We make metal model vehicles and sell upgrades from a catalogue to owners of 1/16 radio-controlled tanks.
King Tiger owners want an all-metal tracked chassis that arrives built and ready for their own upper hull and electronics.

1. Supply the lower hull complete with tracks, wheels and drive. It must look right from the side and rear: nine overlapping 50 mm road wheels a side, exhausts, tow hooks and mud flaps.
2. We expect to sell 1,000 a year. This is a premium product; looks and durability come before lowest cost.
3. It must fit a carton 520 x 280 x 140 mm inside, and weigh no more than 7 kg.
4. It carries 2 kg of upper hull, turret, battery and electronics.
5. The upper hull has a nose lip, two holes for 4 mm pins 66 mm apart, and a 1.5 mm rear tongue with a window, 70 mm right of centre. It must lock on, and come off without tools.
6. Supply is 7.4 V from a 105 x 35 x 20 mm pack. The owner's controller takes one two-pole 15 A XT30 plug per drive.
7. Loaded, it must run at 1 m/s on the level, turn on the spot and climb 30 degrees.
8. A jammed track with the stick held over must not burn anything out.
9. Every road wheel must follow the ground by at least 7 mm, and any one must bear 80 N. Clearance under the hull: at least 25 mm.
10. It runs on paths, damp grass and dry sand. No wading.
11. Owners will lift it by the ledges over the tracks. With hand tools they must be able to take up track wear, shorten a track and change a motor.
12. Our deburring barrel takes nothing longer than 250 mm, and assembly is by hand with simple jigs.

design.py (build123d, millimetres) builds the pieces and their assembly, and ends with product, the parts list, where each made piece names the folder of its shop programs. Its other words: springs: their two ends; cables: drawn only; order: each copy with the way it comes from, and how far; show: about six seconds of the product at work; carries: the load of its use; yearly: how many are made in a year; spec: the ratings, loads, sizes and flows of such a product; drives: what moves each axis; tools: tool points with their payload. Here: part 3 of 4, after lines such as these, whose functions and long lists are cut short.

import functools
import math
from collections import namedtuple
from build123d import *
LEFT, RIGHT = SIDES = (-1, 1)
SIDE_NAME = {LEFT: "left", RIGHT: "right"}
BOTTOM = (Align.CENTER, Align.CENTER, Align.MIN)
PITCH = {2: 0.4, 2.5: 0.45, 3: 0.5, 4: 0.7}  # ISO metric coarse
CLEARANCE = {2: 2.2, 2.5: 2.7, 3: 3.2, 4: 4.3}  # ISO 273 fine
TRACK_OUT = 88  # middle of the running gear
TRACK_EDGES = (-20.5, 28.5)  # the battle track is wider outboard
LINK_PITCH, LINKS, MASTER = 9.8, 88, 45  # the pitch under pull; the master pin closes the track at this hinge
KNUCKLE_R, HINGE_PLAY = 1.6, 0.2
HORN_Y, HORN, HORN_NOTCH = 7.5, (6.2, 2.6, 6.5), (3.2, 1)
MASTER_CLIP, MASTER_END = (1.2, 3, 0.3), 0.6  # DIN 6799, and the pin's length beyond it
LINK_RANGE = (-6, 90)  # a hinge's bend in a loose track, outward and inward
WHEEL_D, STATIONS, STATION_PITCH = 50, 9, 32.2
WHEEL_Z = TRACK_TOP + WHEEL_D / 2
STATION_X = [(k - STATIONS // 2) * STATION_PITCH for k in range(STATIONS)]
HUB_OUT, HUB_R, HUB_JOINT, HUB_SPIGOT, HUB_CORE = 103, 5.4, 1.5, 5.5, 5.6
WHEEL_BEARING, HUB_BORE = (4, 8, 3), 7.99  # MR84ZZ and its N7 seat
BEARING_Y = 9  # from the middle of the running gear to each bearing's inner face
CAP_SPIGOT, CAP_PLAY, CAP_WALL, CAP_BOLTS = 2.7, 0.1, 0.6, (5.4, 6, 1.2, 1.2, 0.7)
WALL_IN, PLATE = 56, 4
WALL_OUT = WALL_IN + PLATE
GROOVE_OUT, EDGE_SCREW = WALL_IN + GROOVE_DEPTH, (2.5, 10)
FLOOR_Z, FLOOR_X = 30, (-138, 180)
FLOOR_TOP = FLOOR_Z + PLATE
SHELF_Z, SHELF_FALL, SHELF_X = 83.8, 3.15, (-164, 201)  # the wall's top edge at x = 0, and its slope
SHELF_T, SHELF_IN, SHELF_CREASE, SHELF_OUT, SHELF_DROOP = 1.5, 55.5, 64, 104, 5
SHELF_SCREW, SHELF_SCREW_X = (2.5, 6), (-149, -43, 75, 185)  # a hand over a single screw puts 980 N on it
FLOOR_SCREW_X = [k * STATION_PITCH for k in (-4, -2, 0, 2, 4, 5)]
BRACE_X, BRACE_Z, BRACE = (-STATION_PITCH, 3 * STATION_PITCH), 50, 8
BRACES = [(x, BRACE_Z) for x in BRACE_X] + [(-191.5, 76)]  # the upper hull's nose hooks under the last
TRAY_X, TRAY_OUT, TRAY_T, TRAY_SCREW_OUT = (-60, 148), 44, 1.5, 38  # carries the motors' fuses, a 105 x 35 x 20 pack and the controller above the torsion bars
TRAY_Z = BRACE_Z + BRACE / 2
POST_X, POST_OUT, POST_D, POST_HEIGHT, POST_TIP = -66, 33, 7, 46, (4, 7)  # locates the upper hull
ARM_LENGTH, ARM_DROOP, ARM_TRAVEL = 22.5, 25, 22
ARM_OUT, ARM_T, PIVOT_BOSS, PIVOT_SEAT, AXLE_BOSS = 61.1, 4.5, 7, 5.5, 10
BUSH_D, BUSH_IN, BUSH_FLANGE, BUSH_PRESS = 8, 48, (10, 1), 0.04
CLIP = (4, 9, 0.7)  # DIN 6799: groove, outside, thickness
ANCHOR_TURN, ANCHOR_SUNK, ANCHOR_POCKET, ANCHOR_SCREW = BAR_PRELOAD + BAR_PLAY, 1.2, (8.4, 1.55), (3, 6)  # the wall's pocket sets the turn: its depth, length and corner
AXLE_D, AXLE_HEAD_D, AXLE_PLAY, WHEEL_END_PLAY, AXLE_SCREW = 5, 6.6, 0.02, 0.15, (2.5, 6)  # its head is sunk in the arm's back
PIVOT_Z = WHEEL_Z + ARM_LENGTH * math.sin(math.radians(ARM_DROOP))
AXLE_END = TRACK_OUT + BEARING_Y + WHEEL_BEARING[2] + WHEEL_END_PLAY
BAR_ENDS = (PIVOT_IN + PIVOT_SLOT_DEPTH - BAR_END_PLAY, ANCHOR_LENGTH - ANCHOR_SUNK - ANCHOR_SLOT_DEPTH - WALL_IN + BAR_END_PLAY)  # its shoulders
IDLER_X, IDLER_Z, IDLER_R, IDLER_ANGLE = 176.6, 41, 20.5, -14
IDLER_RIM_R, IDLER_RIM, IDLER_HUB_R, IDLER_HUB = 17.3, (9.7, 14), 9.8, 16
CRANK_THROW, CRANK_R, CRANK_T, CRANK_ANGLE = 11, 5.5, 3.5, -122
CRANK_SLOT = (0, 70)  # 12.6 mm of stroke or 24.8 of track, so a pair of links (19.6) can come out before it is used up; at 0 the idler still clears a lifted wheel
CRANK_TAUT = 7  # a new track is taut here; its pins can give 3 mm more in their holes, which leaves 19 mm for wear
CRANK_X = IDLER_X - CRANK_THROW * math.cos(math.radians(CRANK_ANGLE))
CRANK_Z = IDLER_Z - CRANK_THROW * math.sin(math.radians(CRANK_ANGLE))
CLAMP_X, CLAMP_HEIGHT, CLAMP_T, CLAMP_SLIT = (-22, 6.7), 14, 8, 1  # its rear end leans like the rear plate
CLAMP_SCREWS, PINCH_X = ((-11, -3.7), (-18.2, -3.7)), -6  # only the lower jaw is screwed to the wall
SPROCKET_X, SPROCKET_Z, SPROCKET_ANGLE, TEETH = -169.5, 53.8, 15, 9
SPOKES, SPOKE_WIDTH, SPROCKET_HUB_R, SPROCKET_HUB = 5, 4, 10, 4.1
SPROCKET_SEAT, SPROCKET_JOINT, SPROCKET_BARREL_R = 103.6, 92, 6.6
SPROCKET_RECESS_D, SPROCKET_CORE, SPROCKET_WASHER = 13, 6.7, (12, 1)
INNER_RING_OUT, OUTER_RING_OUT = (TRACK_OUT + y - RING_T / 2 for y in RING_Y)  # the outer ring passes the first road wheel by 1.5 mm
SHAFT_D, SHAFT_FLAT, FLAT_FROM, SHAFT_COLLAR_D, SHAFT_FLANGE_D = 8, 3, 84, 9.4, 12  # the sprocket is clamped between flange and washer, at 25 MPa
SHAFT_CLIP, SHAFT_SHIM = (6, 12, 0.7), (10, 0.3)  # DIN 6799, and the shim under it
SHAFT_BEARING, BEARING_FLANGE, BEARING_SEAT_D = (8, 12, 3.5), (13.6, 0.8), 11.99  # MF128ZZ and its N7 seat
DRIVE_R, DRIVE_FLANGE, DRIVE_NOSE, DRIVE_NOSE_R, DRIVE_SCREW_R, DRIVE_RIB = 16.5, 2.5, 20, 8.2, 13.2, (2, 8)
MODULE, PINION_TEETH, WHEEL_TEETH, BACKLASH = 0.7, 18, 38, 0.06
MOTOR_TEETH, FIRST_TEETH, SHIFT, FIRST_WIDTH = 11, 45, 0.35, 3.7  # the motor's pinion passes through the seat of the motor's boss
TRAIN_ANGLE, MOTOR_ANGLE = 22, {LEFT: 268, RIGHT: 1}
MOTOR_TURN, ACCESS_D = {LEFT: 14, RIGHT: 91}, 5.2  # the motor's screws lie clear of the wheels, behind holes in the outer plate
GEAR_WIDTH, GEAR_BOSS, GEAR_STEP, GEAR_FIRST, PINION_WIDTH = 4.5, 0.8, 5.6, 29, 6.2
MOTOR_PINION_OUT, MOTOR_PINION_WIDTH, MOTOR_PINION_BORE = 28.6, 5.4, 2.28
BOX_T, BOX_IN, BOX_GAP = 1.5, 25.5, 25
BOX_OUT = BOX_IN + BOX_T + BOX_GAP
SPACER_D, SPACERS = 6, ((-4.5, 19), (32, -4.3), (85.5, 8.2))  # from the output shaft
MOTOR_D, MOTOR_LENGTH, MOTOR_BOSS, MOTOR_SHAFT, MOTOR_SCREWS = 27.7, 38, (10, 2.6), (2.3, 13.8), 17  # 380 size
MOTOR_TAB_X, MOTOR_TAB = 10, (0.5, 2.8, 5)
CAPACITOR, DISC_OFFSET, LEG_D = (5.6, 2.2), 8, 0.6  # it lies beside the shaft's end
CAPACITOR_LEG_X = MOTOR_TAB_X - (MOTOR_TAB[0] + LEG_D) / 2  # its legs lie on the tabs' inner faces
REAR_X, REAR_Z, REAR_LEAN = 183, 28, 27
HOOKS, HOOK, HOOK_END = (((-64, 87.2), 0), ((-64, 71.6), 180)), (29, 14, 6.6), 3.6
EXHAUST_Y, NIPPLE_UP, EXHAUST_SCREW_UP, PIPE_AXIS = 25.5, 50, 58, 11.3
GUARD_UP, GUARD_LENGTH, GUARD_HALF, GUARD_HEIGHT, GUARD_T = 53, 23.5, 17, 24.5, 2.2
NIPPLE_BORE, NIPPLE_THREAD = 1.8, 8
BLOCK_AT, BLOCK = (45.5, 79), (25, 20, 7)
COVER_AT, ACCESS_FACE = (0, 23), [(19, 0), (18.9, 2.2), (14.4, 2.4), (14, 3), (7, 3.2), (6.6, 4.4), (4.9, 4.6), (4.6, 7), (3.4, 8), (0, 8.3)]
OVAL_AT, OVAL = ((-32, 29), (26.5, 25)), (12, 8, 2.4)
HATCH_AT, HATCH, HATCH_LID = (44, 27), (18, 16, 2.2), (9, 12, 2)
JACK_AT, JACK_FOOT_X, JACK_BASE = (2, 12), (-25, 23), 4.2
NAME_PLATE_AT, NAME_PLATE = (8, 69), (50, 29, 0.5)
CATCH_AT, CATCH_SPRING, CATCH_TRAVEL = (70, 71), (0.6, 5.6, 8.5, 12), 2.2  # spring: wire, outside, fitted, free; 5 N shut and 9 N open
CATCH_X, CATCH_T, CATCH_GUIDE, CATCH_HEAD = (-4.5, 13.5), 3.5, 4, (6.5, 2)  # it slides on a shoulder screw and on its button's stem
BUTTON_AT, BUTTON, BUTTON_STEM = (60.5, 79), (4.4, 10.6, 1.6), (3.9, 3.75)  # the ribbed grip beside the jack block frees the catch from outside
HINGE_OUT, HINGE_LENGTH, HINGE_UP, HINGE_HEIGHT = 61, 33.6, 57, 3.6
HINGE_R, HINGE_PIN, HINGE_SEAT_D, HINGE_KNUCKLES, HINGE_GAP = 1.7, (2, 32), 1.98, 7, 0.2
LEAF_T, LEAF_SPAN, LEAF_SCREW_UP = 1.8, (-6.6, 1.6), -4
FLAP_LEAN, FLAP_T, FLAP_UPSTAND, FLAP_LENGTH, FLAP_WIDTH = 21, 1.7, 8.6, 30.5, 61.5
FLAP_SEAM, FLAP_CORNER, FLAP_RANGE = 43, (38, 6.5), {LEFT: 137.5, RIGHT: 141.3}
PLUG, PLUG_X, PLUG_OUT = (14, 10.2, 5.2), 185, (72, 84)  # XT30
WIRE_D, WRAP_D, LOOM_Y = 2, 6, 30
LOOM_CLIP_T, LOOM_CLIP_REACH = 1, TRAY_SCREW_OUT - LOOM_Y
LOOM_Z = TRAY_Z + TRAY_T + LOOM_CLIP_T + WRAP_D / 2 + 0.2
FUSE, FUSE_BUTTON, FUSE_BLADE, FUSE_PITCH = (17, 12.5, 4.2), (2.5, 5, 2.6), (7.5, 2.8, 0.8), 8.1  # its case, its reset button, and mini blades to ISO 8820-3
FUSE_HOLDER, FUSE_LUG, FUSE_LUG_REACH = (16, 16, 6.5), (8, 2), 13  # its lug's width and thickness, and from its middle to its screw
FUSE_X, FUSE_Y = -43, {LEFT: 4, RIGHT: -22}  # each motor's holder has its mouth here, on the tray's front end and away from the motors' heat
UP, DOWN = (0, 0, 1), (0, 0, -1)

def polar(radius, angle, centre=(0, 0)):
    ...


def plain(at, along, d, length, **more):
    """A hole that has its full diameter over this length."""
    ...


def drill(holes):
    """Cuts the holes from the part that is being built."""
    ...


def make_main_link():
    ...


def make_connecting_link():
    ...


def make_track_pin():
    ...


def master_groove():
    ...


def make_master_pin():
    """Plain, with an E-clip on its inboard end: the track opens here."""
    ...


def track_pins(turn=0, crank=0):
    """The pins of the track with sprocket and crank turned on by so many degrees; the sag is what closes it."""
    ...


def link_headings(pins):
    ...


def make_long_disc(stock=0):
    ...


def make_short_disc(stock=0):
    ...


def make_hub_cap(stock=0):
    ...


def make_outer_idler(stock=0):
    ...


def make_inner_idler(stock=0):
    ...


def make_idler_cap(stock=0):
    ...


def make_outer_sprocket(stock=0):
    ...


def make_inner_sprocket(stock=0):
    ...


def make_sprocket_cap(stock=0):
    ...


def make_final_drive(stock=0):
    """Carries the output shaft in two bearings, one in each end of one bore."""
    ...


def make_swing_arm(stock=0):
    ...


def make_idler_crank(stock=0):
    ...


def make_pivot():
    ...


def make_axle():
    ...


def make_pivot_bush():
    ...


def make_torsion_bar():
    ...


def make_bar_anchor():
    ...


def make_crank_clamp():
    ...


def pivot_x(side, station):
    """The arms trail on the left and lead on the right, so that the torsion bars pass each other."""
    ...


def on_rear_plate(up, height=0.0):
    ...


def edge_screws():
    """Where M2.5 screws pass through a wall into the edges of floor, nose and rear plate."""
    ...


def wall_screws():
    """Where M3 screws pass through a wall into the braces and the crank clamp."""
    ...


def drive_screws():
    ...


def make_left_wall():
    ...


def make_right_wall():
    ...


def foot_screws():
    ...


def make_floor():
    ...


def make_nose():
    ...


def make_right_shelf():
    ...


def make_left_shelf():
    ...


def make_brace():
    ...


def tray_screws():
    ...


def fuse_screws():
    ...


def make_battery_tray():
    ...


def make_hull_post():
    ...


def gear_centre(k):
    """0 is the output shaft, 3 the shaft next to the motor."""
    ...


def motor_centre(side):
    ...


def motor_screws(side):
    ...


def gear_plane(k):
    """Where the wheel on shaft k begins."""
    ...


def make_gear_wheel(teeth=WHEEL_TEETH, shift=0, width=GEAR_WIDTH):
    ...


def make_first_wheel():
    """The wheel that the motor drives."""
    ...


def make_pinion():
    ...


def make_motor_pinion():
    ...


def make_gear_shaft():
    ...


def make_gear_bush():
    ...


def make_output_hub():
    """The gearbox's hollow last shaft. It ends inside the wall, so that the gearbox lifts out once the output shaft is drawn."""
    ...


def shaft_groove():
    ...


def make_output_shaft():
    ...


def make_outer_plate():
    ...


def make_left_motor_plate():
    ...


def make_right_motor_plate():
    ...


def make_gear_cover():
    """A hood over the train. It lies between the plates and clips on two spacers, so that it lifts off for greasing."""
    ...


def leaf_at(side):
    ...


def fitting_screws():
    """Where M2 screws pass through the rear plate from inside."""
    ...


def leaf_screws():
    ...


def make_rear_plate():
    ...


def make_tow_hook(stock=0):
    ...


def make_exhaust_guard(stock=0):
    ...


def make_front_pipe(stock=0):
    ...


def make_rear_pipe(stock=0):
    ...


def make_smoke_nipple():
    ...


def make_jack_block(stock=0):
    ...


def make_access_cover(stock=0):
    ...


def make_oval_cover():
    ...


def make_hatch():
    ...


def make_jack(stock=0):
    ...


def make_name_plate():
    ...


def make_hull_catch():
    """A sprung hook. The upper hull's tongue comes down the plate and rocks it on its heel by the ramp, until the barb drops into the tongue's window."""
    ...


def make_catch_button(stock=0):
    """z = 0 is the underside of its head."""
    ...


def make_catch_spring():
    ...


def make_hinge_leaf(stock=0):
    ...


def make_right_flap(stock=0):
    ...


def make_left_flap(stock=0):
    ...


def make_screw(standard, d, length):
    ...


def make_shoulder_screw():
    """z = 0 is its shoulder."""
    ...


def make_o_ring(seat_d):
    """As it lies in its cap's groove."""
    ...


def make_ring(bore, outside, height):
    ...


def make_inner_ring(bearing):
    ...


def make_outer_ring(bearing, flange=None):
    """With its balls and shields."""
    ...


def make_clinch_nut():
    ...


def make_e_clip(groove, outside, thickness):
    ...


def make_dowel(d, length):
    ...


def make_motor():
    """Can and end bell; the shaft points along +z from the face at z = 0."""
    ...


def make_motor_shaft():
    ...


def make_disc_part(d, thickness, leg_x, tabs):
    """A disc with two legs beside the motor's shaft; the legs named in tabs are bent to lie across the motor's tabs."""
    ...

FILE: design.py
def make_motor_fuse():
    """Its blades point along -x from the case's shoulder at x = 0; the reset button stands on the far end."""
    with BuildPart() as fuse:
        Box(*FUSE, align=(Align.MIN, Align.CENTER, Align.CENTER))
        with Locations((FUSE[0], 0, 0)):
            Box(*FUSE_BUTTON, align=(Align.MIN, Align.CENTER, Align.CENTER))
        with GridLocations(1, FUSE_PITCH, 1, 2):
            Box(*FUSE_BLADE, align=(Align.MAX, Align.CENTER, Align.CENTER))
        chamfer(fuse.faces().sort_by(Axis.X)[:2].edges().filter_by(Axis.Z), FUSE_BLADE[2])
    return fuse.part


def make_fuse_holder():
    """It lies flat, with its mouth at x = 0."""
    (length, width, height), (lug, thickness) = FUSE_HOLDER, FUSE_LUG
    screw = (-length / 2, -FUSE_LUG_REACH, 0)
    with BuildPart() as holder:
        Box(length, width, height, align=(Align.MAX, Align.CENTER, Align.MIN))
        with BuildSketch(), Locations(screw):
            SlotCenterPoint((0, FUSE_LUG_REACH / 2), (0, 0), lug)
        extrude(amount=thickness)
        with Locations((0, 0, height / 2)), GridLocations(1, FUSE_PITCH, 1, 2):
            Box(*FUSE_BLADE, align=(Align.MAX, Align.CENTER, Align.CENTER), mode=Mode.SUBTRACT)
        chamfer(holder.faces().sort_by(Axis.X)[-1].inner_wires().edges(), 0.5)
        with Locations((-FUSE_BLADE[0], 0, height / 2)), GridLocations(1, FUSE_PITCH, 1, 2):
            Box(length - FUSE_BLADE[0], FUSE_BLADE[1], FUSE_BLADE[1], align=(Align.MAX, Align.CENTER, Align.CENTER), mode=Mode.SUBTRACT)
        drill([plain(screw, UP, CLEARANCE[3], thickness)])
    return holder.part


def make_plug():
    length, width, height = PLUG
    with BuildPart() as plug:
        Box(length, width, height, align=(Align.MIN, Align.CENTER, Align.MIN))
        chamfer(plug.edges().filter_by(Axis.X).group_by(Axis.Y)[0], 1.2)  # keyed
        with Locations((length, 0, height / 2)), GridLocations(1, 5, 1, 2):
            Cylinder(1, 10, rotation=(0, 90, 0), mode=Mode.SUBTRACT)
    return plug.part


def make_loom_clip():
    """A nylon P-clip; the origin lies under its screw."""
    r = WRAP_D / 2 + 0.2
    with BuildPart() as clip:
        with BuildSketch(Plane.YZ):
            with Locations((-LOOM_CLIP_REACH, r + LOOM_CLIP_T)):
                Circle(r + LOOM_CLIP_T)
            with Locations((-LOOM_CLIP_REACH, 0)):
                Rectangle(LOOM_CLIP_REACH + 4, 2 * LOOM_CLIP_T, align=(Align.MIN, Align.MIN))
            with Locations((-LOOM_CLIP_REACH, r + LOOM_CLIP_T)):
                Circle(r, mode=Mode.SUBTRACT)
        extrude(amount=BRACE / 2, both=True)
        drill([plain((0, 0, 0), UP, CLEARANCE[3], 2 * LOOM_CLIP_T)])
    return clip.part


def make_spacer():
    with BuildPart() as spacer:
        Cylinder(SPACER_D / 2, BOX_GAP, align=BOTTOM)
        with Locations((0, 0, 0), (0, 0, BOX_GAP - 8)):
            Cylinder(3 / 2, 8, align=BOTTOM, mode=Mode.SUBTRACT)
    return spacer.part


# ================================================================ places
def across(side, at, out, angle=0.0, way=1):
    """On a cross axis through (x, z), this far out, with Z outboard (way 1) or inboard (-1) and X at this angle as seen from the left."""
    x, z = polar(1, angle)
    return Plane((at[0], side * out, at[1]), x_dir=(x, 0, z), z_dir=(0, side * way, 0)).location


def upright(side, out, thickness, at=(0, 0)):
    """For a plate that is drawn as seen from the left, with its inboard face this far out."""
    return across(LEFT, at, out if side == LEFT else -out - thickness)


def in_box(at):
    return SPROCKET_X + at[0], SPROCKET_Z + at[1]


def on_plate(at, height=0.0, turn=0):
    x, z = on_rear_plate(at[1], height)
    nx, nz = polar(1, -REAR_LEAN)
    return Plane((x, at[0], z), x_dir=(0, 1, 0), z_dir=(nx, 0, nz)).location * Rot(0, 0, turn)


def inside_plate(at, height=0.0):
    return on_plate(at, -PLATE - height) * Rot(0, 180, 0)


def link_place(side, k):
    pins = track_pins()
    (x0, z0), (x1, z1) = pins[k], pins[(k + 1) % LINKS]
    return Plane(((x0 + x1) / 2, side * TRACK_OUT, (z0 + z1) / 2), x_dir=(side * (x1 - x0), 0, side * (z1 - z0)), z_dir=(z0 - z1, 0, x1 - x0)).location


def wheel_row(station):
    """1 for the outer row, -1 for the inner."""
    return -1 if station % 2 else 1


def arm_angle(side):
    return -ARM_DROOP if side == LEFT else 180 + ARM_DROOP


def plug_place(out):
    return SHELF_PLACE * Pos(PLUG_X, SHELF_CREASE, SHELF_T) * Rot(-SHELF_DROOP, 0, 0) * Pos(0, out - SHELF_CREASE, 0)


SPROCKET, IDLER, CRANK = (SPROCKET_X, SPROCKET_Z), (IDLER_X, IDLER_Z), (CRANK_X, CRANK_Z)
SHELF_PLACE = Pos(0, 0, SHELF_Z) * Rot(0, SHELF_FALL, 0)
HINGE = on_rear_plate(HINGE_UP, HINGE_HEIGHT)
ARMS = [(side, k) for side in SIDES for k in range(STATIONS)]
PIVOTS = [(side, (pivot_x(side, k), PIVOT_Z)) for side, k in ARMS]
LEVERS = [(side, at, arm_angle(side)) for side, at in PIVOTS] + [(side, CRANK, CRANK_ANGLE) for side in SIDES]  # the swing arms, then the two cranks
HUBS = [(side, (STATION_X[k], WHEEL_Z)) for side, k in ARMS] + [(side, IDLER) for side in SIDES]  # the road wheels, then the two idlers
CLUSTERS = [(side, k) for side in SIDES for k in (1, 2, 3)]
WHEEL_BEARINGS = [across(side, at, TRACK_OUT + way * BEARING_Y, way=way) for side, at in HUBS for way in (-1, 1)]
SHAFT_BEARING_OUT = [(face + way * (BEARING_FLANGE[1] - SHAFT_BEARING[2]), way) for face, way in ((BOX_IN + BOX_T, 1), (BOX_OUT, -1), (WALL_OUT, -1), (WALL_OUT + DRIVE_NOSE, 1))]
SHAFT_BEARINGS = [across(side, SPROCKET, out, way=way) for side in SIDES for out, way in SHAFT_BEARING_OUT]
MOTORS = [across(side, in_box(motor_centre(side)), BOX_IN, MOTOR_TURN[side]) for side in SIDES]
DISC_LEVEL = -MOTOR_LENGTH - 4  # of the capacitor
FUSE_HOLDERS = [Pos(FUSE_X, FUSE_Y[side], TRAY_Z + TRAY_T) for side in SIDES]
FUSES = [place * Pos(0, 0, FUSE_HOLDER[2] / 2) for place in FUSE_HOLDERS]
HALF_TOOTH = 180 / WHEEL_TEETH
PRESSED_PINS = [k for k in range(LINKS) if k != MASTER]
SPIN = 17

if __name__ == "__main__":
    def copies(piece, places):
        return [place * piece for place in places]

    def screws(standard, d, length, places):
        return copies(make_screw(standard, d, length), places)

    assembly = Compound(children=[
        Pos(0, 0, FLOOR_Z) * make_floor(),  # Floor-1
        Pos(FLOOR_X[0], 0, FLOOR_Z) * make_nose(),  # Nose plate-1
        upright(LEFT, WALL_IN, PLATE) * make_left_wall(),  # Left wall-1
        upright(RIGHT, WALL_IN, PLATE) * make_right_wall(),  # Right wall-1
        on_plate((0, 0)) * make_rear_plate(),  # Rear plate-1
        SHELF_PLACE * make_left_shelf(),  # Left shelf-1
        SHELF_PLACE * make_right_shelf(),  # Right shelf-1
        *copies(make_brace(), [across(LEFT, at, 0) for at in BRACES]),  # Brace
        Pos(0, 0, TRAY_Z) * make_battery_tray(),  # Battery tray-1
        *screws("ISO7380", 3, 8, [Pos(*at, TRAY_Z + TRAY_T) for at in tray_screws()[:2]]),  # Tray screw
        *copies(make_hull_post(), [Pos(POST_X, side * POST_OUT, FLOOR_TOP) for side in SIDES]),  # Hull post
        *screws("ISO10642", *EDGE_SCREW, [across(side, at, WALL_OUT) for side in SIDES for at in edge_screws()]),  # Edge screw
        *screws("ISO10642", 3, 10, [across(side, at, WALL_OUT) for side in SIDES for at in wall_screws()]),  # Wall screw
        *screws("ISO10642", 3, 10, [Pos(POST_X, side * POST_OUT, FLOOR_Z) * Rot(180, 0, 0) for side in SIDES]),  # Post screw
        *screws("ISO7045", *SHELF_SCREW, [SHELF_PLACE * Pos(x, side * (WALL_IN + PLATE / 2), SHELF_T) for side in SIDES for x in SHELF_SCREW_X]),  # Shelf screw
        *copies(make_swing_arm(), [across(side, at, ARM_OUT, angle) for side, at, angle in LEVERS[:-2]]),  # Swing arm
        *copies(make_idler_crank(), [across(side, at, ARM_OUT, angle) for side, at, angle in LEVERS[-2:]]),  # Idler crank
        *copies(make_pivot(), [across(side, at, ARM_OUT, CRANK_ANGLE + 90 if at == CRANK else 90) for side, at, _ in LEVERS]),  # Pivot
        *copies(make_e_clip(*CLIP), [across(side, at, BUSH_IN - 0.1 - CLIP[2], -90) for side, at, _ in LEVERS]),  # Pivot clip
        *copies(make_pivot_bush(), [across(side, at, WALL_OUT) for side, at in PIVOTS]),  # Pivot bush
        *copies(make_torsion_bar(), [Pos(x, side * sum(BAR_ENDS) / 2, z) * Rot(0, 90, 0) * Rot(0, 0, 90) for side, (x, z) in PIVOTS]),  # Torsion bar
        *copies(make_bar_anchor(), [across(-side, at, WALL_IN + ANCHOR_SUNK, 90 + side * ANCHOR_TURN, -1) for side, at in PIVOTS]),  # Bar anchor
        *screws("ISO10642", *ANCHOR_SCREW, [across(-side, at, WALL_OUT) for side, at in PIVOTS]),  # Anchor screw
        *copies(make_crank_clamp(), [upright(side, WALL_IN - CLAMP_T, CLAMP_T, CRANK) for side in SIDES]),  # Crank clamp
        *screws("ISO4762", 3, 14, [Pos(CRANK_X + PINCH_X, side * (WALL_IN - CLAMP_T / 2), CRANK_Z + CLAMP_HEIGHT / 2) for side in SIDES]),  # Pinch screw
        *copies(make_axle(), [across(side, at, ARM_OUT) for side, at in HUBS]),  # Axle
        *copies(make_inner_ring(WHEEL_BEARING), WHEEL_BEARINGS),  # Wheel bearing inner ring
        *copies(make_outer_ring(WHEEL_BEARING), WHEEL_BEARINGS),  # Wheel bearing outer ring
        *screws("ISO7380", *AXLE_SCREW, [across(side, at, AXLE_END) for side, at in HUBS]),  # Axle screw
        *copies(make_long_disc(), [across(side, (STATION_X[k], WHEEL_Z), TRACK_OUT + wheel_row(k) * HORN_Y, k * SPIN, -wheel_row(k)) for side, k in ARMS]),  # Long hub disc
        *copies(make_short_disc(), [across(side, (STATION_X[k], WHEEL_Z), TRACK_OUT + wheel_row(k) * HORN_Y, k * SPIN, wheel_row(k)) for side, k in ARMS]),  # Short hub disc
        *copies(make_hub_cap(), [across(side, (STATION_X[k], WHEEL_Z), HUB_OUT, k * SPIN) for side, k in ARMS]),  # Hub cap
        *copies(make_outer_idler(), [across(side, IDLER, TRACK_OUT, IDLER_ANGLE) for side in SIDES]),  # Outer idler
        *copies(make_inner_idler(), [across(side, IDLER, TRACK_OUT, IDLER_ANGLE, -1) for side in SIDES]),  # Inner idler
        *copies(make_idler_cap(), [across(side, IDLER, TRACK_OUT + IDLER_HUB) for side in SIDES]),  # Idler cap
        *copies(make_o_ring(HUB_BORE), [across(side, at, (TRACK_OUT + IDLER_HUB if at == IDLER else HUB_OUT) - CAP_SPIGOT / 2) for side, at in HUBS]),  # Cap ring
        *copies(make_outer_sprocket(), [across(side, SPROCKET, OUTER_RING_OUT, SPROCKET_ANGLE) for side in SIDES]),  # Outer sprocket
        *copies(make_inner_sprocket(), [across(side, SPROCKET, INNER_RING_OUT, SPROCKET_ANGLE) for side in SIDES]),  # Inner sprocket
        *copies(make_sprocket_cap(), [across(side, SPROCKET, OUTER_RING_OUT + SPROCKET_HUB, SPROCKET_ANGLE + 10) for side in SIDES]),  # Sprocket cap
        *copies(make_o_ring(SPROCKET_RECESS_D), [across(side, SPROCKET, OUTER_RING_OUT + SPROCKET_HUB - CAP_SPIGOT / 2) for side in SIDES]),  # Sprocket cap ring
        *copies(make_ring(CLEARANCE[3], *SPROCKET_WASHER), [across(side, SPROCKET, SPROCKET_SEAT) for side in SIDES]),  # Sprocket washer
        *screws("ISO7380", 3, 8, [across(side, SPROCKET, SPROCKET_SEAT + SPROCKET_WASHER[1]) for side in SIDES]),  # Sprocket screw
        *copies(make_final_drive(), [across(side, SPROCKET, WALL_OUT, 180 * (side == RIGHT)) for side in SIDES]),  # Final drive housing
        *screws("ISO7045", 2.5, 6, [across(side, at, WALL_OUT + DRIVE_FLANGE) for side in SIDES for at in drive_screws()]),  # Final drive screw
        *copies(make_output_shaft(), [across(side, SPROCKET, 0, SPROCKET_ANGLE) for side in SIDES]),  # Output shaft
        *copies(make_ring(SHAFT_D, *SHAFT_SHIM), [across(side, SPROCKET, WALL_OUT - BEARING_FLANGE[1], way=-1) for side in SIDES]),  # Shaft shim
        *copies(make_e_clip(*SHAFT_CLIP), [across(side, SPROCKET, shaft_groove()[1], -90, -1) for side in SIDES]),  # Shaft clip
        *copies(make_output_hub(), [across(side, SPROCKET, 0, SPROCKET_ANGLE) for side in SIDES]),  # Output hub
        *copies(make_inner_ring(SHAFT_BEARING), SHAFT_BEARINGS),  # Shaft bearing inner ring
        *copies(make_outer_ring(SHAFT_BEARING, BEARING_FLANGE), SHAFT_BEARINGS),  # Shaft bearing outer ring
        upright(LEFT, BOX_IN, BOX_T, SPROCKET) * make_left_motor_plate(),  # Left motor plate-1
        upright(RIGHT, BOX_IN, BOX_T, SPROCKET) * make_right_motor_plate(),  # Right motor plate-1
        *copies(make_outer_plate(), [upright(side, BOX_OUT, BOX_T, SPROCKET) for side in SIDES]),  # Outer gearbox plate
        *copies(make_gear_cover(), [upright(side, BOX_OUT - BOX_GAP / 2, 0, SPROCKET) for side in SIDES]),  # Gear cover
        *copies(make_spacer(), [across(side, in_box(at), BOX_IN + BOX_T) for side in SIDES for at in SPACERS]),  # Spacer
        *screws("ISO7380", 3, 6, [across(side, in_box(at), out, way=way) for side in SIDES for out, way in ((BOX_IN, -1), (BOX_OUT + BOX_T, 1)) for at in SPACERS]),  # Spacer screw
        *copies(make_clinch_nut(), [Pos(x, y, FLOOR_TOP + BOX_T) for x, y in foot_screws()]),  # Foot nut
        *screws("ISO10642", 3, 8, [Pos(x, y, FLOOR_Z) * Rot(180, 0, 0) for x, y in foot_screws()]),  # Foot screw
        *copies(make_gear_bush(), [across(side, in_box(gear_centre(k)), out, way=way) for side in SIDES for out, way in ((BOX_IN + BOX_T, 1), (BOX_OUT, -1)) for k in (1, 2, 3)]),  # Gear bush
        *copies(make_gear_shaft(), [across(side, in_box(gear_centre(k)), BOX_OUT - BOX_GAP / 2) for side, k in CLUSTERS]),  # Gear shaft
        *copies(make_pinion(), [across(side, in_box(gear_centre(k)), gear_plane(k) + GEAR_WIDTH, TRAIN_ANGLE + 180, -1) for side, k in CLUSTERS]),  # Pinion
        *copies(make_first_wheel(), [across(side, in_box(gear_centre(3)), gear_plane(3), MOTOR_ANGLE[side] + 180 / FIRST_TEETH) for side in SIDES]),  # First wheel
        *copies(make_gear_wheel(), [across(side, in_box(gear_centre(k)), gear_plane(k) + GEAR_WIDTH * (k > 0), TRAIN_ANGLE + HALF_TOOTH, -1 if k else 1) for side in SIDES for k in (0, 1, 2)]),  # Gear wheel
        *copies(make_motor_pinion(), [across(side, in_box(motor_centre(side)), MOTOR_PINION_OUT + MOTOR_PINION_WIDTH, MOTOR_ANGLE[side] + 180, -1) for side in SIDES]),  # Motor pinion
        *copies(make_motor(), MOTORS),  # Motor
        *copies(make_motor_shaft(), MOTORS),  # Motor shaft
        *copies(make_disc_part(*CAPACITOR, CAPACITOR_LEG_X, (-1, 1)), [place * Pos(0, 0, DISC_LEVEL) for place in MOTORS]),  # Capacitor
        *copies(make_motor_fuse(), FUSES),  # Motor fuse
        *copies(make_fuse_holder(), FUSE_HOLDERS),  # Fuse holder
        *copies(make_clinch_nut(), [Pos(*at, TRAY_Z) * Rot(180, 0, 0) for at in fuse_screws()]),  # Holder nut
        *screws("ISO7380", 3, 6, [Pos(*at, TRAY_Z + TRAY_T + FUSE_LUG[1]) for at in fuse_screws()]),  # Holder screw
        *screws("ISO7380", 2.5, 4, [across(side, in_box(at), BOX_IN + BOX_T) for side in SIDES for at in motor_screws(side)]),  # Motor screw
        *copies(make_loom_clip(), [Pos(*at, TRAY_Z + TRAY_T) for at in tray_screws()[2:]]),  # Loom clip
        *screws("ISO7380", 3, 8, [Pos(*at, TRAY_Z + TRAY_T + 2 * LOOM_CLIP_T) for at in tray_screws()[2:]]),  # Clip screw
        *copies(make_plug(), [plug_place(out) for out in PLUG_OUT]),  # Motor plug
        *copies(make_main_link(), [link_place(side, k) for side in SIDES for k in range(0, LINKS, 2)]),  # Main link
        *copies(make_connecting_link(), [link_place(side, k) for side in SIDES for k in range(1, LINKS, 2)]),  # Connecting link
        *copies(make_track_pin(), [across(side, track_pins()[k], TRACK_OUT + TRACK_EDGES[1]) for side in SIDES for k in PRESSED_PINS]),  # Track pin
        *copies(make_master_pin(), [across(side, track_pins()[MASTER], TRACK_OUT + TRACK_EDGES[1]) for side in SIDES]),  # Master pin
        *copies(make_e_clip(*MASTER_CLIP), [across(side, track_pins()[MASTER], TRACK_OUT + TRACK_EDGES[1] + master_groove()[1], 180, -1) for side in SIDES]),  # Master clip
        *copies(make_tow_hook(), [on_plate(at, turn=turn) for at, turn in HOOKS]),  # Tow hook
        *copies(make_exhaust_guard(), [on_plate((side * EXHAUST_Y, GUARD_UP)) for side in SIDES]),  # Exhaust guard
        *copies(make_front_pipe(), [on_plate((side * EXHAUST_Y, NIPPLE_UP)) for side in SIDES]),  # Exhaust front half
        *copies(make_rear_pipe(), [on_plate((side * EXHAUST_Y, NIPPLE_UP)) for side in SIDES]),  # Exhaust rear half
        *copies(make_smoke_nipple(), [inside_plate((side * EXHAUST_Y, NIPPLE_UP)) for side in SIDES]),  # Smoke nipple
        *screws("ISO10642", 2, 20, [inside_plate((side * EXHAUST_Y, EXHAUST_SCREW_UP)) for side in SIDES]),  # Exhaust screw
        on_plate(BLOCK_AT) * make_jack_block(),  # Jack block-1
        on_plate(COVER_AT) * make_access_cover(),  # Access cover-1
        *copies(make_oval_cover(), [on_plate(at) for at in OVAL_AT]),  # Oval cover
        on_plate(HATCH_AT) * make_hatch(),  # Hatch-1
        on_plate(JACK_AT) * make_jack(),  # Jack-1
        *screws("ISO7045", 2, 8, [inside_plate(at) for at in fitting_screws()]),  # Fitting screw
        inside_plate(NAME_PLATE_AT) * make_name_plate(),  # Name plate-1
        inside_plate(CATCH_AT) * make_hull_catch(),  # Hull catch-1
        inside_plate(CATCH_AT, CATCH_T) * make_catch_spring(),  # Catch spring-1
        inside_plate(CATCH_AT) * make_shoulder_screw(),  # Catch screw-1
        on_plate(BUTTON_AT, CATCH_TRAVEL) * make_catch_button(),  # Catch button-1
        inside_plate(BUTTON_AT, CATCH_T) * make_screw("ISO7045", 2, 8),  # Button screw-1
        *copies(make_hinge_leaf(), [on_plate(leaf_at(side)) for side in SIDES]),  # Hinge leaf
        *screws("ISO10642", 2, 5, [on_plate(at, LEAF_T) for at in leaf_screws()]),  # Leaf screw
        *copies(make_dowel(*HINGE_PIN), [across(side, HINGE, HINGE_OUT + (HINGE_LENGTH - HINGE_PIN[1]) / 2) for side in SIDES]),  # Hinge pin
        Pos(HINGE[0], -HINGE_OUT, HINGE[1]) * Rot(0, 90 - FLAP_LEAN, 0) * Rot(0, 0, 90) * make_left_flap(),  # Left mud flap-1
        Pos(HINGE[0], HINGE_OUT, HINGE[1]) * Rot(0, 90 - FLAP_LEAN, 0) * Rot(0, 0, 90) * make_right_flap(),  # Right mud flap-1
    ])


# ================================================================ the product
def one(piece, index):
    return f"{piece}-{index + 1}"


def some(piece, first, count):
    return [one(piece, first + k) for k in range(count)]


def link(i, k):
    """Link k of track i."""
    return one("Connecting link" if k % 2 else "Main link", (i * LINKS + k) // 2)


def track_pin(i, k):
    """The pin of track i between links k - 1 and k."""
    return one("Master pin", i) if k == MASTER else one("Track pin", i * len(PRESSED_PINS) + PRESSED_PINS.index(k))


def point(side, at, out):
    return [at[0], side * out, at[1]]


def hinge(name, on, moves, at, axis=(0, -1, 0), **more):
    return {"name": name, "type": "hinge", "on": on, "moves": moves, "at": at, "axis": list(axis), **more}


def put(names, way, travel):
    return {"put": names if isinstance(names, list) else [names], "from": list(way), "travel": travel}


def group(name, first, *steps):
    return {"group": name, "steps": [{"put": [first]}, *steps]}


def track_parent(k):
    return k - 1 if k <= LINKS // 2 else (k + 1) % LINKS

def track_pose(side, turn=0, crank=0):
    """The values of a track's hinges with its sprocket and its idler's crank turned on by so many degrees."""
    swing = [new - old for new, old in zip(link_headings(track_pins(turn, crank)), link_headings(track_pins()))]
    values = {f"{SIDE_NAME[side]} track hinge {k}": round((swing[k] - swing[track_parent(k)] + 180) % 360 - 180, 3) for k in range(1, LINKS)}
    return {f"{SIDE_NAME[side]} track": turn, **values}


def hindmost_link():
    """The link that lies behind the idler when the track is taut."""
    pins = track_pins(0, CRANK_TAUT)
    return max(range(LINKS), key=lambda k: pins[k][0] + pins[(k + 1) % LINKS][0])


def tensioning(crank):
    move = {}
    for side in SIDES:
        move |= {f"{SIDE_NAME[side]} tensioner": crank, **track_pose(side, crank=crank)}
    return {"move": move, "seconds": 0.1, "steady": True}


def bumping(station):
    lift = lambda k: ARM_TRAVEL * max(0, 1 - abs(k - station) / 2)
    return {"move": {f"{SIDE_NAME[side]} arm {k + 1}": lift(k) for side, k in ARMS}, "seconds": 0.1, "steady": True}


def running(turns):
    move = {}
    for side, turn in zip(SIDES, turns):
        name, run = SIDE_NAME[side], turn * 2 * TEETH * LINK_PITCH / 360
        move |= {f"{name} sprocket": turn, f"{name} idler": round(math.degrees(run / (IDLER_R + KNUCKLE_R)), 1), **track_pose(side, turn)}
        move |= {f"{name} wheel {k + 1}": round(math.degrees(run / (WHEEL_D / 2)), 1) for k in range(STATIONS)}
    return {"move": move, "seconds": 0.1, "steady": True}


def bearing(kind, index):
    return [one(f"{kind} bearing outer ring", index), one(f"{kind} bearing inner ring", index)]


def mechanism():
    """Bodies, joins, joints, stops, loops and couples."""
    bodies, joins, joints, stops, loops, couples = {"hull": ["Floor-1"]}, [], [], [], [], []
    for n, ((side, pivot, _), (_, hub)) in enumerate(zip(LEVERS, HUBS)):
        name, wall, idler = SIDE_NAME[side], f"{SIDE_NAME[side].title()} wall-1", n >= len(ARMS)
        taut = track_pose(side, crank=CRANK_TAUT)
        if idler:
            i = n - len(ARMS)
            lever, arm, wheel = one("Idler crank", i), f"{name} tensioner", f"{name} idler"
            spigot, socket, cap = one("Inner idler", i), one("Outer idler", i), one("Idler cap", i)
            seats = (spigot, socket)
            joints.append(hinge(arm, "hull", arm, point(side, pivot, WALL_IN), range=[CRANK_SLOT[0], CRANK_TAUT], holds_by=[one("Crank clamp", i), one("Pivot", n)], after=taut))
            ends = ([lever, wall], [socket, link(i, hindmost_link())])  # the new track ends the range here; a worn one lets it go on to the slot's end
        else:
            k = ARMS[n][1]
            lever, arm, wheel = one("Swing arm", n), f"{name} arm {k + 1}", f"{name} wheel {k + 1}"
            spigot, socket, cap = one("Short hub disc", n), one("Long hub disc", n), one("Hub cap", n)
            seats = (socket, spigot)[::wheel_row(k)]
            joints.append(hinge(arm, "hull", arm, point(side, pivot, WALL_IN), (0, side, 0), range=[0, ARM_TRAVEL], flexes=one("Torsion bar", n), after=taut | {f"{name} tensioner": CRANK_TAUT}))
            ends = ([lever, wall], [lever, wall])
            joins.append([one("Pivot bush", n), wall, "press"])
        stops += [{"joint": arm, "at": at, "between": pair} for at, pair in zip(joints[-1]["range"], ends)]
        bodies[arm] = [lever, one("Pivot", n), one("Pivot clip", n), one("Axle", n), one("Axle screw", n), *some("Wheel bearing inner ring", 2 * n, 2)]
        bodies[wheel] = [spigot, socket, cap, one("Cap ring", n), *some("Wheel bearing outer ring", 2 * n, 2)]
        joints.append(hinge(wheel, arm, wheel, point(side, hub, TRACK_OUT)))
        joins += [[one("Pivot", n), lever, "press"], [one("Axle", n), lever, "press"], [spigot, socket, "press"], [one("Cap ring", n), cap, "press"], [one("Cap ring", n), seats[1], "press"]]
        joins += [[one("Wheel bearing outer ring", 2 * n + j), seat, "press"] for j, seat in enumerate(seats)]
    for i, side in enumerate(SIDES):
        name, plates = SIDE_NAME[side], (f"{SIDE_NAME[side].title()} motor plate-1", one("Outer gearbox plate", i))
        shafts = [f"{name} sprocket", *(f"{name} gear {k}" for k in (1, 2, 3)), f"{name} motor"]
        wheels, pinions = [*some("Gear wheel", 3 * i, 3), one("First wheel", i)], [*some("Pinion", 3 * i, 3), one("Motor pinion", i)]
        turning = ("Output shaft", "Output hub", "Shaft shim", "Shaft clip", "Inner sprocket", "Outer sprocket", "Sprocket washer", "Sprocket screw", "Sprocket cap", "Sprocket cap ring")
        bodies[shafts[0]] = [one(piece, i) for piece in turning] + [wheels[0], *some("Shaft bearing inner ring", 4 * i, 4)]
        bodies[shafts[4]] = [one("Motor shaft", i), pinions[3]]
        joins += [[wheels[0], one("Output hub", i), "press"], [pinions[3], one("Motor shaft", i), "press"], [one("Capacitor", i), one("Motor", i), "solder"]]
        joins += [[one("Holder nut", i), "Battery tray-1", "press"], [one("Motor fuse", i), one("Fuse holder", i), "press"]]
        joins += [[one("Sprocket cap ring", i), one(piece, i), "press"] for piece in ("Sprocket cap", "Outer sprocket")]
        joins += [[one("Shaft bearing outer ring", 4 * i + j), seat, "press"] for j, seat in enumerate((*plates, *[one("Final drive housing", i)] * 2))]
        joins += [[nut, plates[0], "press"] for nut in some("Foot nut", 2 * i, 2)] + [[one("Gear cover", i), one("Spacer", 3 * i + j), "snap"] for j in (0, 2)]
        for k in (1, 2, 3):
            shaft = one("Gear shaft", 3 * i + k - 1)
            bodies[shafts[k]] = [shaft, pinions[k - 1], wheels[k]]
            joins += [[shaft, pinions[k - 1], "press"], [pinions[k - 1], wheels[k], "press"]] + [[one("Gear bush", 6 * i + 3 * j + k - 1), plate, "press"] for j, plate in enumerate(plates)]
        joints += [hinge(shaft, "hull", shaft, point(side, in_box(at), BOX_IN)) for shaft, at in zip(shafts, [*map(gear_centre, range(4)), motor_centre(side)])]
        couples += [{"follows": shafts[k + 1], "drive": shafts[k], "ratio": -WHEEL_TEETH / PINION_TEETH if k < 3 else -FIRST_TEETH / MOTOR_TEETH, "between": [pinions[k], wheels[k]]} for k in range(4)]

        pins, headings = track_pins(), link_headings(track_pins())
        for k in range(LINKS):
            bodies[f"{name} link {k}"] = [link(i, k)] + ([] if k % 2 else [track_pin(i, k), track_pin(i, k + 1)])
        bodies[f"{name} link {MASTER - 1}"].append(one("Master clip", i))
        joins += [[track_pin(i, k), link(i, k - k % 2), "press"] for k in PRESSED_PINS]
        joints.append(hinge(f"{name} track", "hull", f"{name} link 0", point(side, SPROCKET, TRACK_OUT), range=[0, 130], limp=True))
        for k in [*range(1, LINKS // 2 + 1), *range(LINKS - 1, LINKS // 2, -1)]:
            way, pin = (1, k) if k <= LINKS // 2 else (-1, (k + 1) % LINKS)
            bent = (headings[pin] - headings[pin - 1] + 180) % 360 - 180
            limits = sorted(round(way * (limit - bent), 1) for limit in LINK_RANGE)
            joints.append(hinge(f"{name} track hinge {k}", f"{name} link {track_parent(k)}", f"{name} link {k}", point(side, pins[pin], TRACK_OUT), range=limits, limp=True))
        loops.append({"between": [f"{name} link {LINKS // 2}", f"{name} link {LINKS // 2 + 1}"], "at": point(side, pins[LINKS // 2 + 1], TRACK_OUT), "axis": [0, -1, 0]})

        flap = f"{name.title()} mud flap-1"
        bodies[f"{name} flap"] = [flap]
        joints.append(hinge(f"{name} flap", "hull", f"{name} flap", point(side, HINGE, HINGE_OUT + HINGE_LENGTH / 2), range=[0, FLAP_RANGE[side]], holds_by="hand"))
        stops += [{"joint": f"{name} flap", "at": at, "between": [flap, other]} for at, other in ((0, one("Hinge leaf", i)), (FLAP_RANGE[side], ("Tow hook-1", "Jack block-1")[i]))]
        joins += [[one("Hinge pin", i), one("Hinge leaf", i), "press"], [one("Oval cover", i), "Rear plate-1", "glue"], [one("Motor plug", i), "Right shelf-1", "rests"]]  # a plug lies loose on its leads
        joins.append([one("Exhaust rear half", i), one("Exhaust front half", i), "glue"])  # epoxy seals the seam, and keeps the half from turning on its screw
    bodies["catch"] = ["Hull catch-1", "Catch button-1", "Button screw-1"]
    joints.append({"name": "catch", "type": "slide", "on": "hull", "moves": "catch", "at": list(inside_plate(CATCH_AT).position), "axis": [-v for v in REAR_NORMAL], "range": [0, CATCH_TRAVEL]})
    stops += [{"joint": "catch", "at": at, "between": [piece, "Rear plate-1"]} for at, piece in ((0, "Hull catch-1"), (CATCH_TRAVEL, "Catch button-1"))]
    joins += [["Hatch-1", "Rear plate-1", "glue"], ["Name plate-1", "Rear plate-1", "glue"]]
    return {"bodies": bodies, "joins": joins, "joints": joints, "stops": stops, "loops": loops, "couples": couples}


def gearbox_order(i, side):
    """The motor goes in last, with its pinion on, as it does when it is changed."""
    name, out, inward = SIDE_NAME[side], (0, side, 0), (0, -side, 0)
    wheels = [*some("Gear wheel", 3 * i, 3), one("First wheel", i)]
    steps = [group(f"{name} gear {k}", one("Pinion", 3 * i + k - 1), put(wheels[k], inward, 10), put(one("Gear shaft", 3 * i + k - 1), out, 30)) for k in (1, 2, 3)]
    steps += [group(f"{name} output", one("Output hub", i), put(wheels[0], out, 15)),
              {"group": f"{name} motor", "steps": [{"put": [one("Motor", i), one("Motor shaft", i)]},  # an anvil backs the shaft's bare end while the pinion is pressed on
                                                   put(one("Motor pinion", i), out, 15), put(one("Capacitor", i), inward, 10)]},
              group(f"{name} outer plate", one("Outer gearbox plate", i), put(some("Gear bush", 6 * i + 3, 3), inward, 5), put(bearing("Shaft", 4 * i + 1), inward, 8))]
    return steps + [group(f"{name} gearbox", f"{name.title()} motor plate-1", put(some("Foot nut", 2 * i, 2), UP, 3), put(some("Gear bush", 6 * i, 3), out, 5), put(bearing("Shaft", 4 * i), out, 8),
                          put(some("Spacer", 3 * i, 3), out, 15), put(some("Spacer screw", 6 * i, 3), inward, 8),
                          *[put(f"@{name} gear {k}", out, 30) for k in (3, 2, 1)], put(f"@{name} output", out, 30),
                          put(f"@{name} outer plate", out, 15), put(some("Spacer screw", 6 * i + 3, 3), out, 8),
                          put(f"@{name} motor", inward, 20), put(some("Motor screw", 2 * i, 2), out, 35))]


def rear_plate_order():
    back, inside = REAR_NORMAL, [-v for v in REAR_NORMAL]
    return [group("rear plate", "Rear plate-1", put("Jack block-1", back, 10), put(some("Exhaust front half", 0, 2), back, 10),
                  put(some("Smoke nipple", 0, 2), inside, 12), put(some("Exhaust rear half", 0, 2), back, 15),
                  put(some("Exhaust screw", 0, 2), inside, 25), put(some("Exhaust guard", 0, 2), back, 30),
                  put([*some("Tow hook", 0, 2), "Access cover-1", *some("Oval cover", 0, 2), "Hatch-1", *some("Hinge leaf", 0, 2)], back, 10), put("Jack-1", back, 15),
                  put(some("Fitting screw", 0, len(fitting_screws())), inside, 10), put(some("Leaf screw", 0, 4), back, 10),
                  put(["Name plate-1", "Hull catch-1"], inside, 5), put("Catch spring-1", inside, 5), put("Catch screw-1", inside, 18),
                  put("Catch button-1", back, 12), put("Button screw-1", inside, 15))]


def hull_order():
    """The left wall takes one plate after the other in its grooves, and each is screwed before the next; the right wall closes the tub."""
    edge, long, floor, left, right = len(edge_screws()), len(wall_screws()), len(FLOOR_SCREW_X), (0, LEFT, 0), (0, RIGHT, 0)
    steps = []
    for i, side in enumerate(SIDES):
        name, out, inward, far = SIDE_NAME[side], (0, side, 0), (0, -side, 0), (1 - i) * STATIONS
        steps.append(group(f"{name} wall", f"{name.title()} wall-1", put(some("Pivot bush", i * STATIONS, STATIONS), out, 15), put(some("Bar anchor", far, STATIONS) + [one("Crank clamp", i)], inward, 15),
                           put(some("Anchor screw", far, STATIONS) + some("Wall screw", i * long + len(BRACES), 2), out, 12)))
    steps += [{"put": ["Floor-1"]}, put("@left wall", left, 20), put(some("Edge screw", 0, floor), left, 12),
              put("Nose plate-1", right, 120), put(some("Edge screw", floor, 2), left, 12), put("@rear plate", right, 170), put(some("Edge screw", floor + 2, 2), left, 12)]
    for k in range(len(BRACES)):
        steps += [put(one("Brace", k), right, 20), put(one("Wall screw", k), left, 12)]
    return steps + [put("@right wall", right, 20), put(some("Edge screw", edge, edge) + some("Wall screw", long, len(BRACES)), right, 12)]


def suspension_order(i, side):
    """Each arm is offered below its stop until the pivot has taken the bar, then lifted and pushed home with its peg in the slot."""
    out, inward = (0, side, 0), (0, -side, 0)
    stations, idler = list(range(i * STATIONS, (i + 1) * STATIONS)), len(ARMS) + i
    steps = []
    for n in stations + [idler]:
        steps += [] if n == idler else [put(one("Torsion bar", n), out, 120)]
        lever = one("Idler crank", i) if n == idler else one("Swing arm", n)
        steps += [group(f"lever {n + 1}", lever, put(one("Pivot", n), out, 32), put(one("Axle", n), inward, 42)), put(f"@lever {n + 1}", out, 26), put(one("Pivot clip", n), UP, 10)]
    return steps + [put(one("Pinch screw", i), UP, 16)]


def running_gear_order(i, side):
    name, out, inward = SIDE_NAME[side], (0, side, 0), (0, -side, 0)
    stations, idler = list(range(i * STATIONS, (i + 1) * STATIONS)), len(ARMS) + i
    steps = [group(f"{name} final drive", one("Final drive housing", i), put(bearing("Shaft", 4 * i + 2), inward, 6), put(bearing("Shaft", 4 * i + 3), out, 6),
                   put(one("Output shaft", i), out, 35), put(one("Shaft shim", i), inward, 12), put(one("Shaft clip", i), UP, 12)),
             put(f"@{name} final drive", out, 15), put(some("Final drive screw", 3 * i, 3), out, 8), put(one("Inner sprocket", i), out, 35)]
    for n in stations[1::2] + stations[::2] + [idler]:
        halves = [one("Inner idler", i), one("Outer idler", i)] if n == idler else [one("Long hub disc", n), one("Short hub disc", n)][::wheel_row(ARMS[n][1])]
        steps += [group(f"wheel {n + 1}", halves[0], put(halves[1], out, 8), put(bearing("Wheel", 2 * n), inward, 8), put(bearing("Wheel", 2 * n + 1), out, 8)), put(f"@wheel {n + 1}", out, 35)]
    steps += [put(one("Outer sprocket", i), out, 15), put(one("Sprocket washer", i), out, 6), put([one("Sprocket screw", i)] + [one("Axle screw", n) for n in stations + [idler]], out, 12)]
    caps = [(one("Hub cap", n), one("Cap ring", n)) for n in stations] + [(one("Idler cap", i), one("Cap ring", idler)), (one("Sprocket cap", i), one("Sprocket cap ring", i))]
    for cap, ring in caps:
        steps += [group(f"{cap} with its ring", cap, put(ring, inward, 4)), put(f"@{cap} with its ring", out, 6)]
    return steps


def track_order(i, side):
    """Pinned link by link in a jig, then wrapped round the wheels with the idler forward, and closed by the master pin."""
    name, out, headings = SIDE_NAME[side], (0, side, 0), link_headings(track_pins())
    steps = []
    for k in [*range(MASTER + 1, LINKS), *range(MASTER)]:
        x, z = polar(1, headings[k] - (0 if k % 2 else 90))
        steps += [put(link(i, k), (x, 0, z), 5 if k % 2 else 12), put(track_pin(i, k), out, 52)]
    return [group(f"{name} track", link(i, MASTER), *steps), {"put": [f"@{name} track"], "in_place": "wound"}, put(one("Master pin", i), out, 52), put(one("Master clip", i), (1, 0, 0), 5)]


def assembly_order():
    steps = gearbox_order(0, LEFT) + gearbox_order(1, RIGHT) + rear_plate_order() + hull_order() + suspension_order(0, LEFT) + suspension_order(1, RIGHT)
    for i, side in enumerate(SIDES):  # the gearboxes go into the finished tub, and lift out again, the right one first
        steps += [put(f"@{SIDE_NAME[side]} gearbox", UP, 70), put(some("Foot screw", 2 * i, 2), DOWN, 12)]
    steps += [put(some("Hull post", 0, 2), UP, 60), put(some("Post screw", 0, 2), DOWN, 12)]
    for i, side in enumerate(SIDES):
        steps += running_gear_order(i, side) + track_order(i, side)
    lean = polar(1, 90 - SHELF_FALL)
    steps += [put(["Left shelf-1", "Right shelf-1"], (-0.3, 0, 1), 20), put(some("Shelf screw", 0, 2 * len(SHELF_SCREW_X)), (lean[0], 0, lean[1]), 8),
              put(["Left mud flap-1", "Right mud flap-1"], REAR_NORMAL, 20)]
    steps += [put(one("Hinge pin", i), (0, side, 0), 36) for i, side in enumerate(SIDES)]
    steps += [group("tray", "Battery tray-1", put(some("Holder nut", 0, 2), DOWN, 3), put(some("Fuse holder", 0, 2), UP, 10), put(some("Holder screw", 0, 2), UP, 8), put(some("Motor fuse", 0, 2), (1, 0, 0), 10))]
    return steps + [put(some("Gear cover", 0, 2), UP, 40), put("@tray", UP, 40), put(some("Loom clip", 0, 2), UP, 20), put(some("Clip screw", 0, 2) + some("Tray screw", 0, 2), UP, 10),
                    put(some("Motor plug", 0, 2), (-1, 0, 1), 20)]


def motor_leads():
    """A red lead from one tab of each motor to its fuse; a red one from there and a black one from the other tab, through the two clips, to its plug; spiral wrap holds the four together."""
    aft, ahead, across_hull, cables = [1, 0, 0], [-1, 0, 0], [0, 1, 0], []
    rise = lambda dy, dz: [["hull", [BRACE_X[0], LOOM_Y + dy, LOOM_Z + dz], aft], ["hull", [BRACE_X[1], LOOM_Y + dy, LOOM_Z + dz], aft], ["hull", [136, 35 + dy, 76 + dz], [0.85, 0.3, 0.25]], ["hull", [167, 50 + dy, 82 + dz], [0.6, 0.75, 0.1]]]
    for side, motor, fuse, out in zip(SIDES, MOTORS, FUSES, PLUG_OUT):
        tab = lambda way: ["hull", list((motor * Pos(way * MOTOR_TAB_X, 0, -MOTOR_LENGTH - MOTOR_TAB[2])).position), [0.5, -side * 0.8, 0]]
        contact = lambda way, heading: [["hull", list((fuse * Pos(-depth, way * FUSE_PITCH / 2, 0)).position), heading] for depth in (FUSE_HOLDER[0], FUSE_BLADE[0])[::heading[0]]]
        onward = lambda way: [*rise(way * 1.1, side * 1.1), ["hull", list((plug_place(out) * Pos(0, way * 2.5, PLUG[2] / 2)).position), aft]]
        if side == LEFT:
            feed, turn = [["hull", [-94, 22, 58.5], aft], ["hull", [-76, 10, 58], [0.6, -0.8, 0]]], [["hull", [-69, 18, 60.5], across_hull], ["hull", [-58, 28, 60.5], [0.95, 0.2, 0]]]
            under = [["hull", [-112, 21.5, tab(-1)[1][2]], aft], ["hull", [-58, 22, 57.9], aft]]
        else:
            feed, turn = [["hull", [-78, -22.5, 73], [0.4, 0, -0.9]]], [["hull", [-69, -8, 60.5], [0, 0.95, 0.3]], ["hull", [-60, 13, 65], [0.7, 0.7, 0]]]
            under = [["hull", [-78, -21, 63.9], aft], ["hull", [-58, 7, 65], [0.4, 0.9, 0]]]
        runs = [("red plastic", [tab(1), *feed, *contact(-1, aft)]), ("red plastic", [*contact(1, ahead), *turn, *onward(1)]), ("black plastic", [tab(-1), *under, *onward(-1)])]
        cables += [{"d": WIRE_D, "finish": finish, "through": through} for finish, through in runs]
    return cables + [{"d": WRAP_D, "finish": "black plastic", "through": rise(0, 0)}]


def made(material, finish, *names, **more):
    return {name: {"folder": name.lower().replace(" ", "_"), "material": material, "finish": finish, **more} for name in names}


def bought(what, *names, **more):
    return {name: {"bought": what, **more} for name in names}


def thread(d, start, end, male=False):
    return {"male": male, "d": d, "pitch": PITCH[d], "from": list(start), "to": list(end)}


REAR_NORMAL = [math.cos(math.radians(REAR_LEAN)), 0, -math.sin(math.radians(REAR_LEAN))]
GREY = "#9b9da9 paint"
MOTOR = "380 brushed DC motor 7.4 V 18000 rpm 15 A stall"
STEP = 10
CRANK_STEPS = (0, 3, 5, 6.5, CRANK_TAUT)
TURNS = [(a, a) for a in range(STEP, 121, STEP)] + [(a, a) for a in range(110, 59, -STEP)] + [(60 + a, 60 - a) for a in range(STEP, 61, STEP)] + [(a, 0) for a in range(110, -1, -STEP)]

product = {
    "name": "1/16 all-metal tracked chassis",
    "yearly": 1000,
    "pieces": {
        **made("aluminium 6061-T6", GREY, "Floor", "Left wall", "Right wall", "Rear plate"),
        **made("aluminium 5052-H32", GREY, "Nose plate", "Left shelf", "Right shelf"),
        **made("aluminium 6061-T6", "aluminium", "Brace", "Crank clamp"),
        **made("aluminium 5052-H32", "aluminium", "Battery tray"),
        **made("aluminium 6063-T6", "aluminium", "Hull catch"),
        **made("zinc", "zinc", "Main link", "Connecting link", "Long hub disc", "Short hub disc", "Hub cap", "Outer idler", "Inner idler", "Idler cap",
               "Outer sprocket", "Inner sprocket", "Sprocket cap", "Swing arm", "Idler crank"),
        **made("aluminium A380", GREY, "Final drive housing", "Tow hook", "Exhaust guard", "Exhaust rear half", "Jack block", "Access cover", "Oval cover", "Hatch", "Jack", "Catch button", "Left mud flap", "Right mud flap"),
        **made("zinc", GREY, "Hinge leaf"),  # its thin knuckles stretch over the pin
        **made("aluminium A380", GREY, "Exhaust front half", threads=[thread(4, (0, 0, 0), (0, 0, PIPE_AXIS - 5))]),
        **made("brass C360", "nickel", "Smoke nipple", threads=[thread(4, (0, 0, -2), (0, 0, -NIPPLE_THREAD), True)]),
        **made("brass C360", "brass", "Pivot bush", "Gear bush", "Hull post", "Motor pinion"),
        **made("brass C260", "brass", "Name plate"),
        **made("cold-heading steel C10C", "nickel", "Track pin", "Master pin"),
        **made("cold-heading steel C10C", "zinc steel", "Pivot", "Bar anchor"),
        **made("bolt steel 23MnB4", "zinc steel", "Axle"),
        **made("steel C45", "blackened steel", "Gear wheel", "First wheel", "Pinion", "Gear shaft", "Output hub", "Output shaft"),
        **made("steel DC01", "blackened steel", "Left motor plate", "Right motor plate", "Outer gearbox plate"),
        **made("spring steel", "blackened steel", "Torsion bar", flexible=True),
        **made("stainless steel 304", "stainless steel", "Catch spring"),
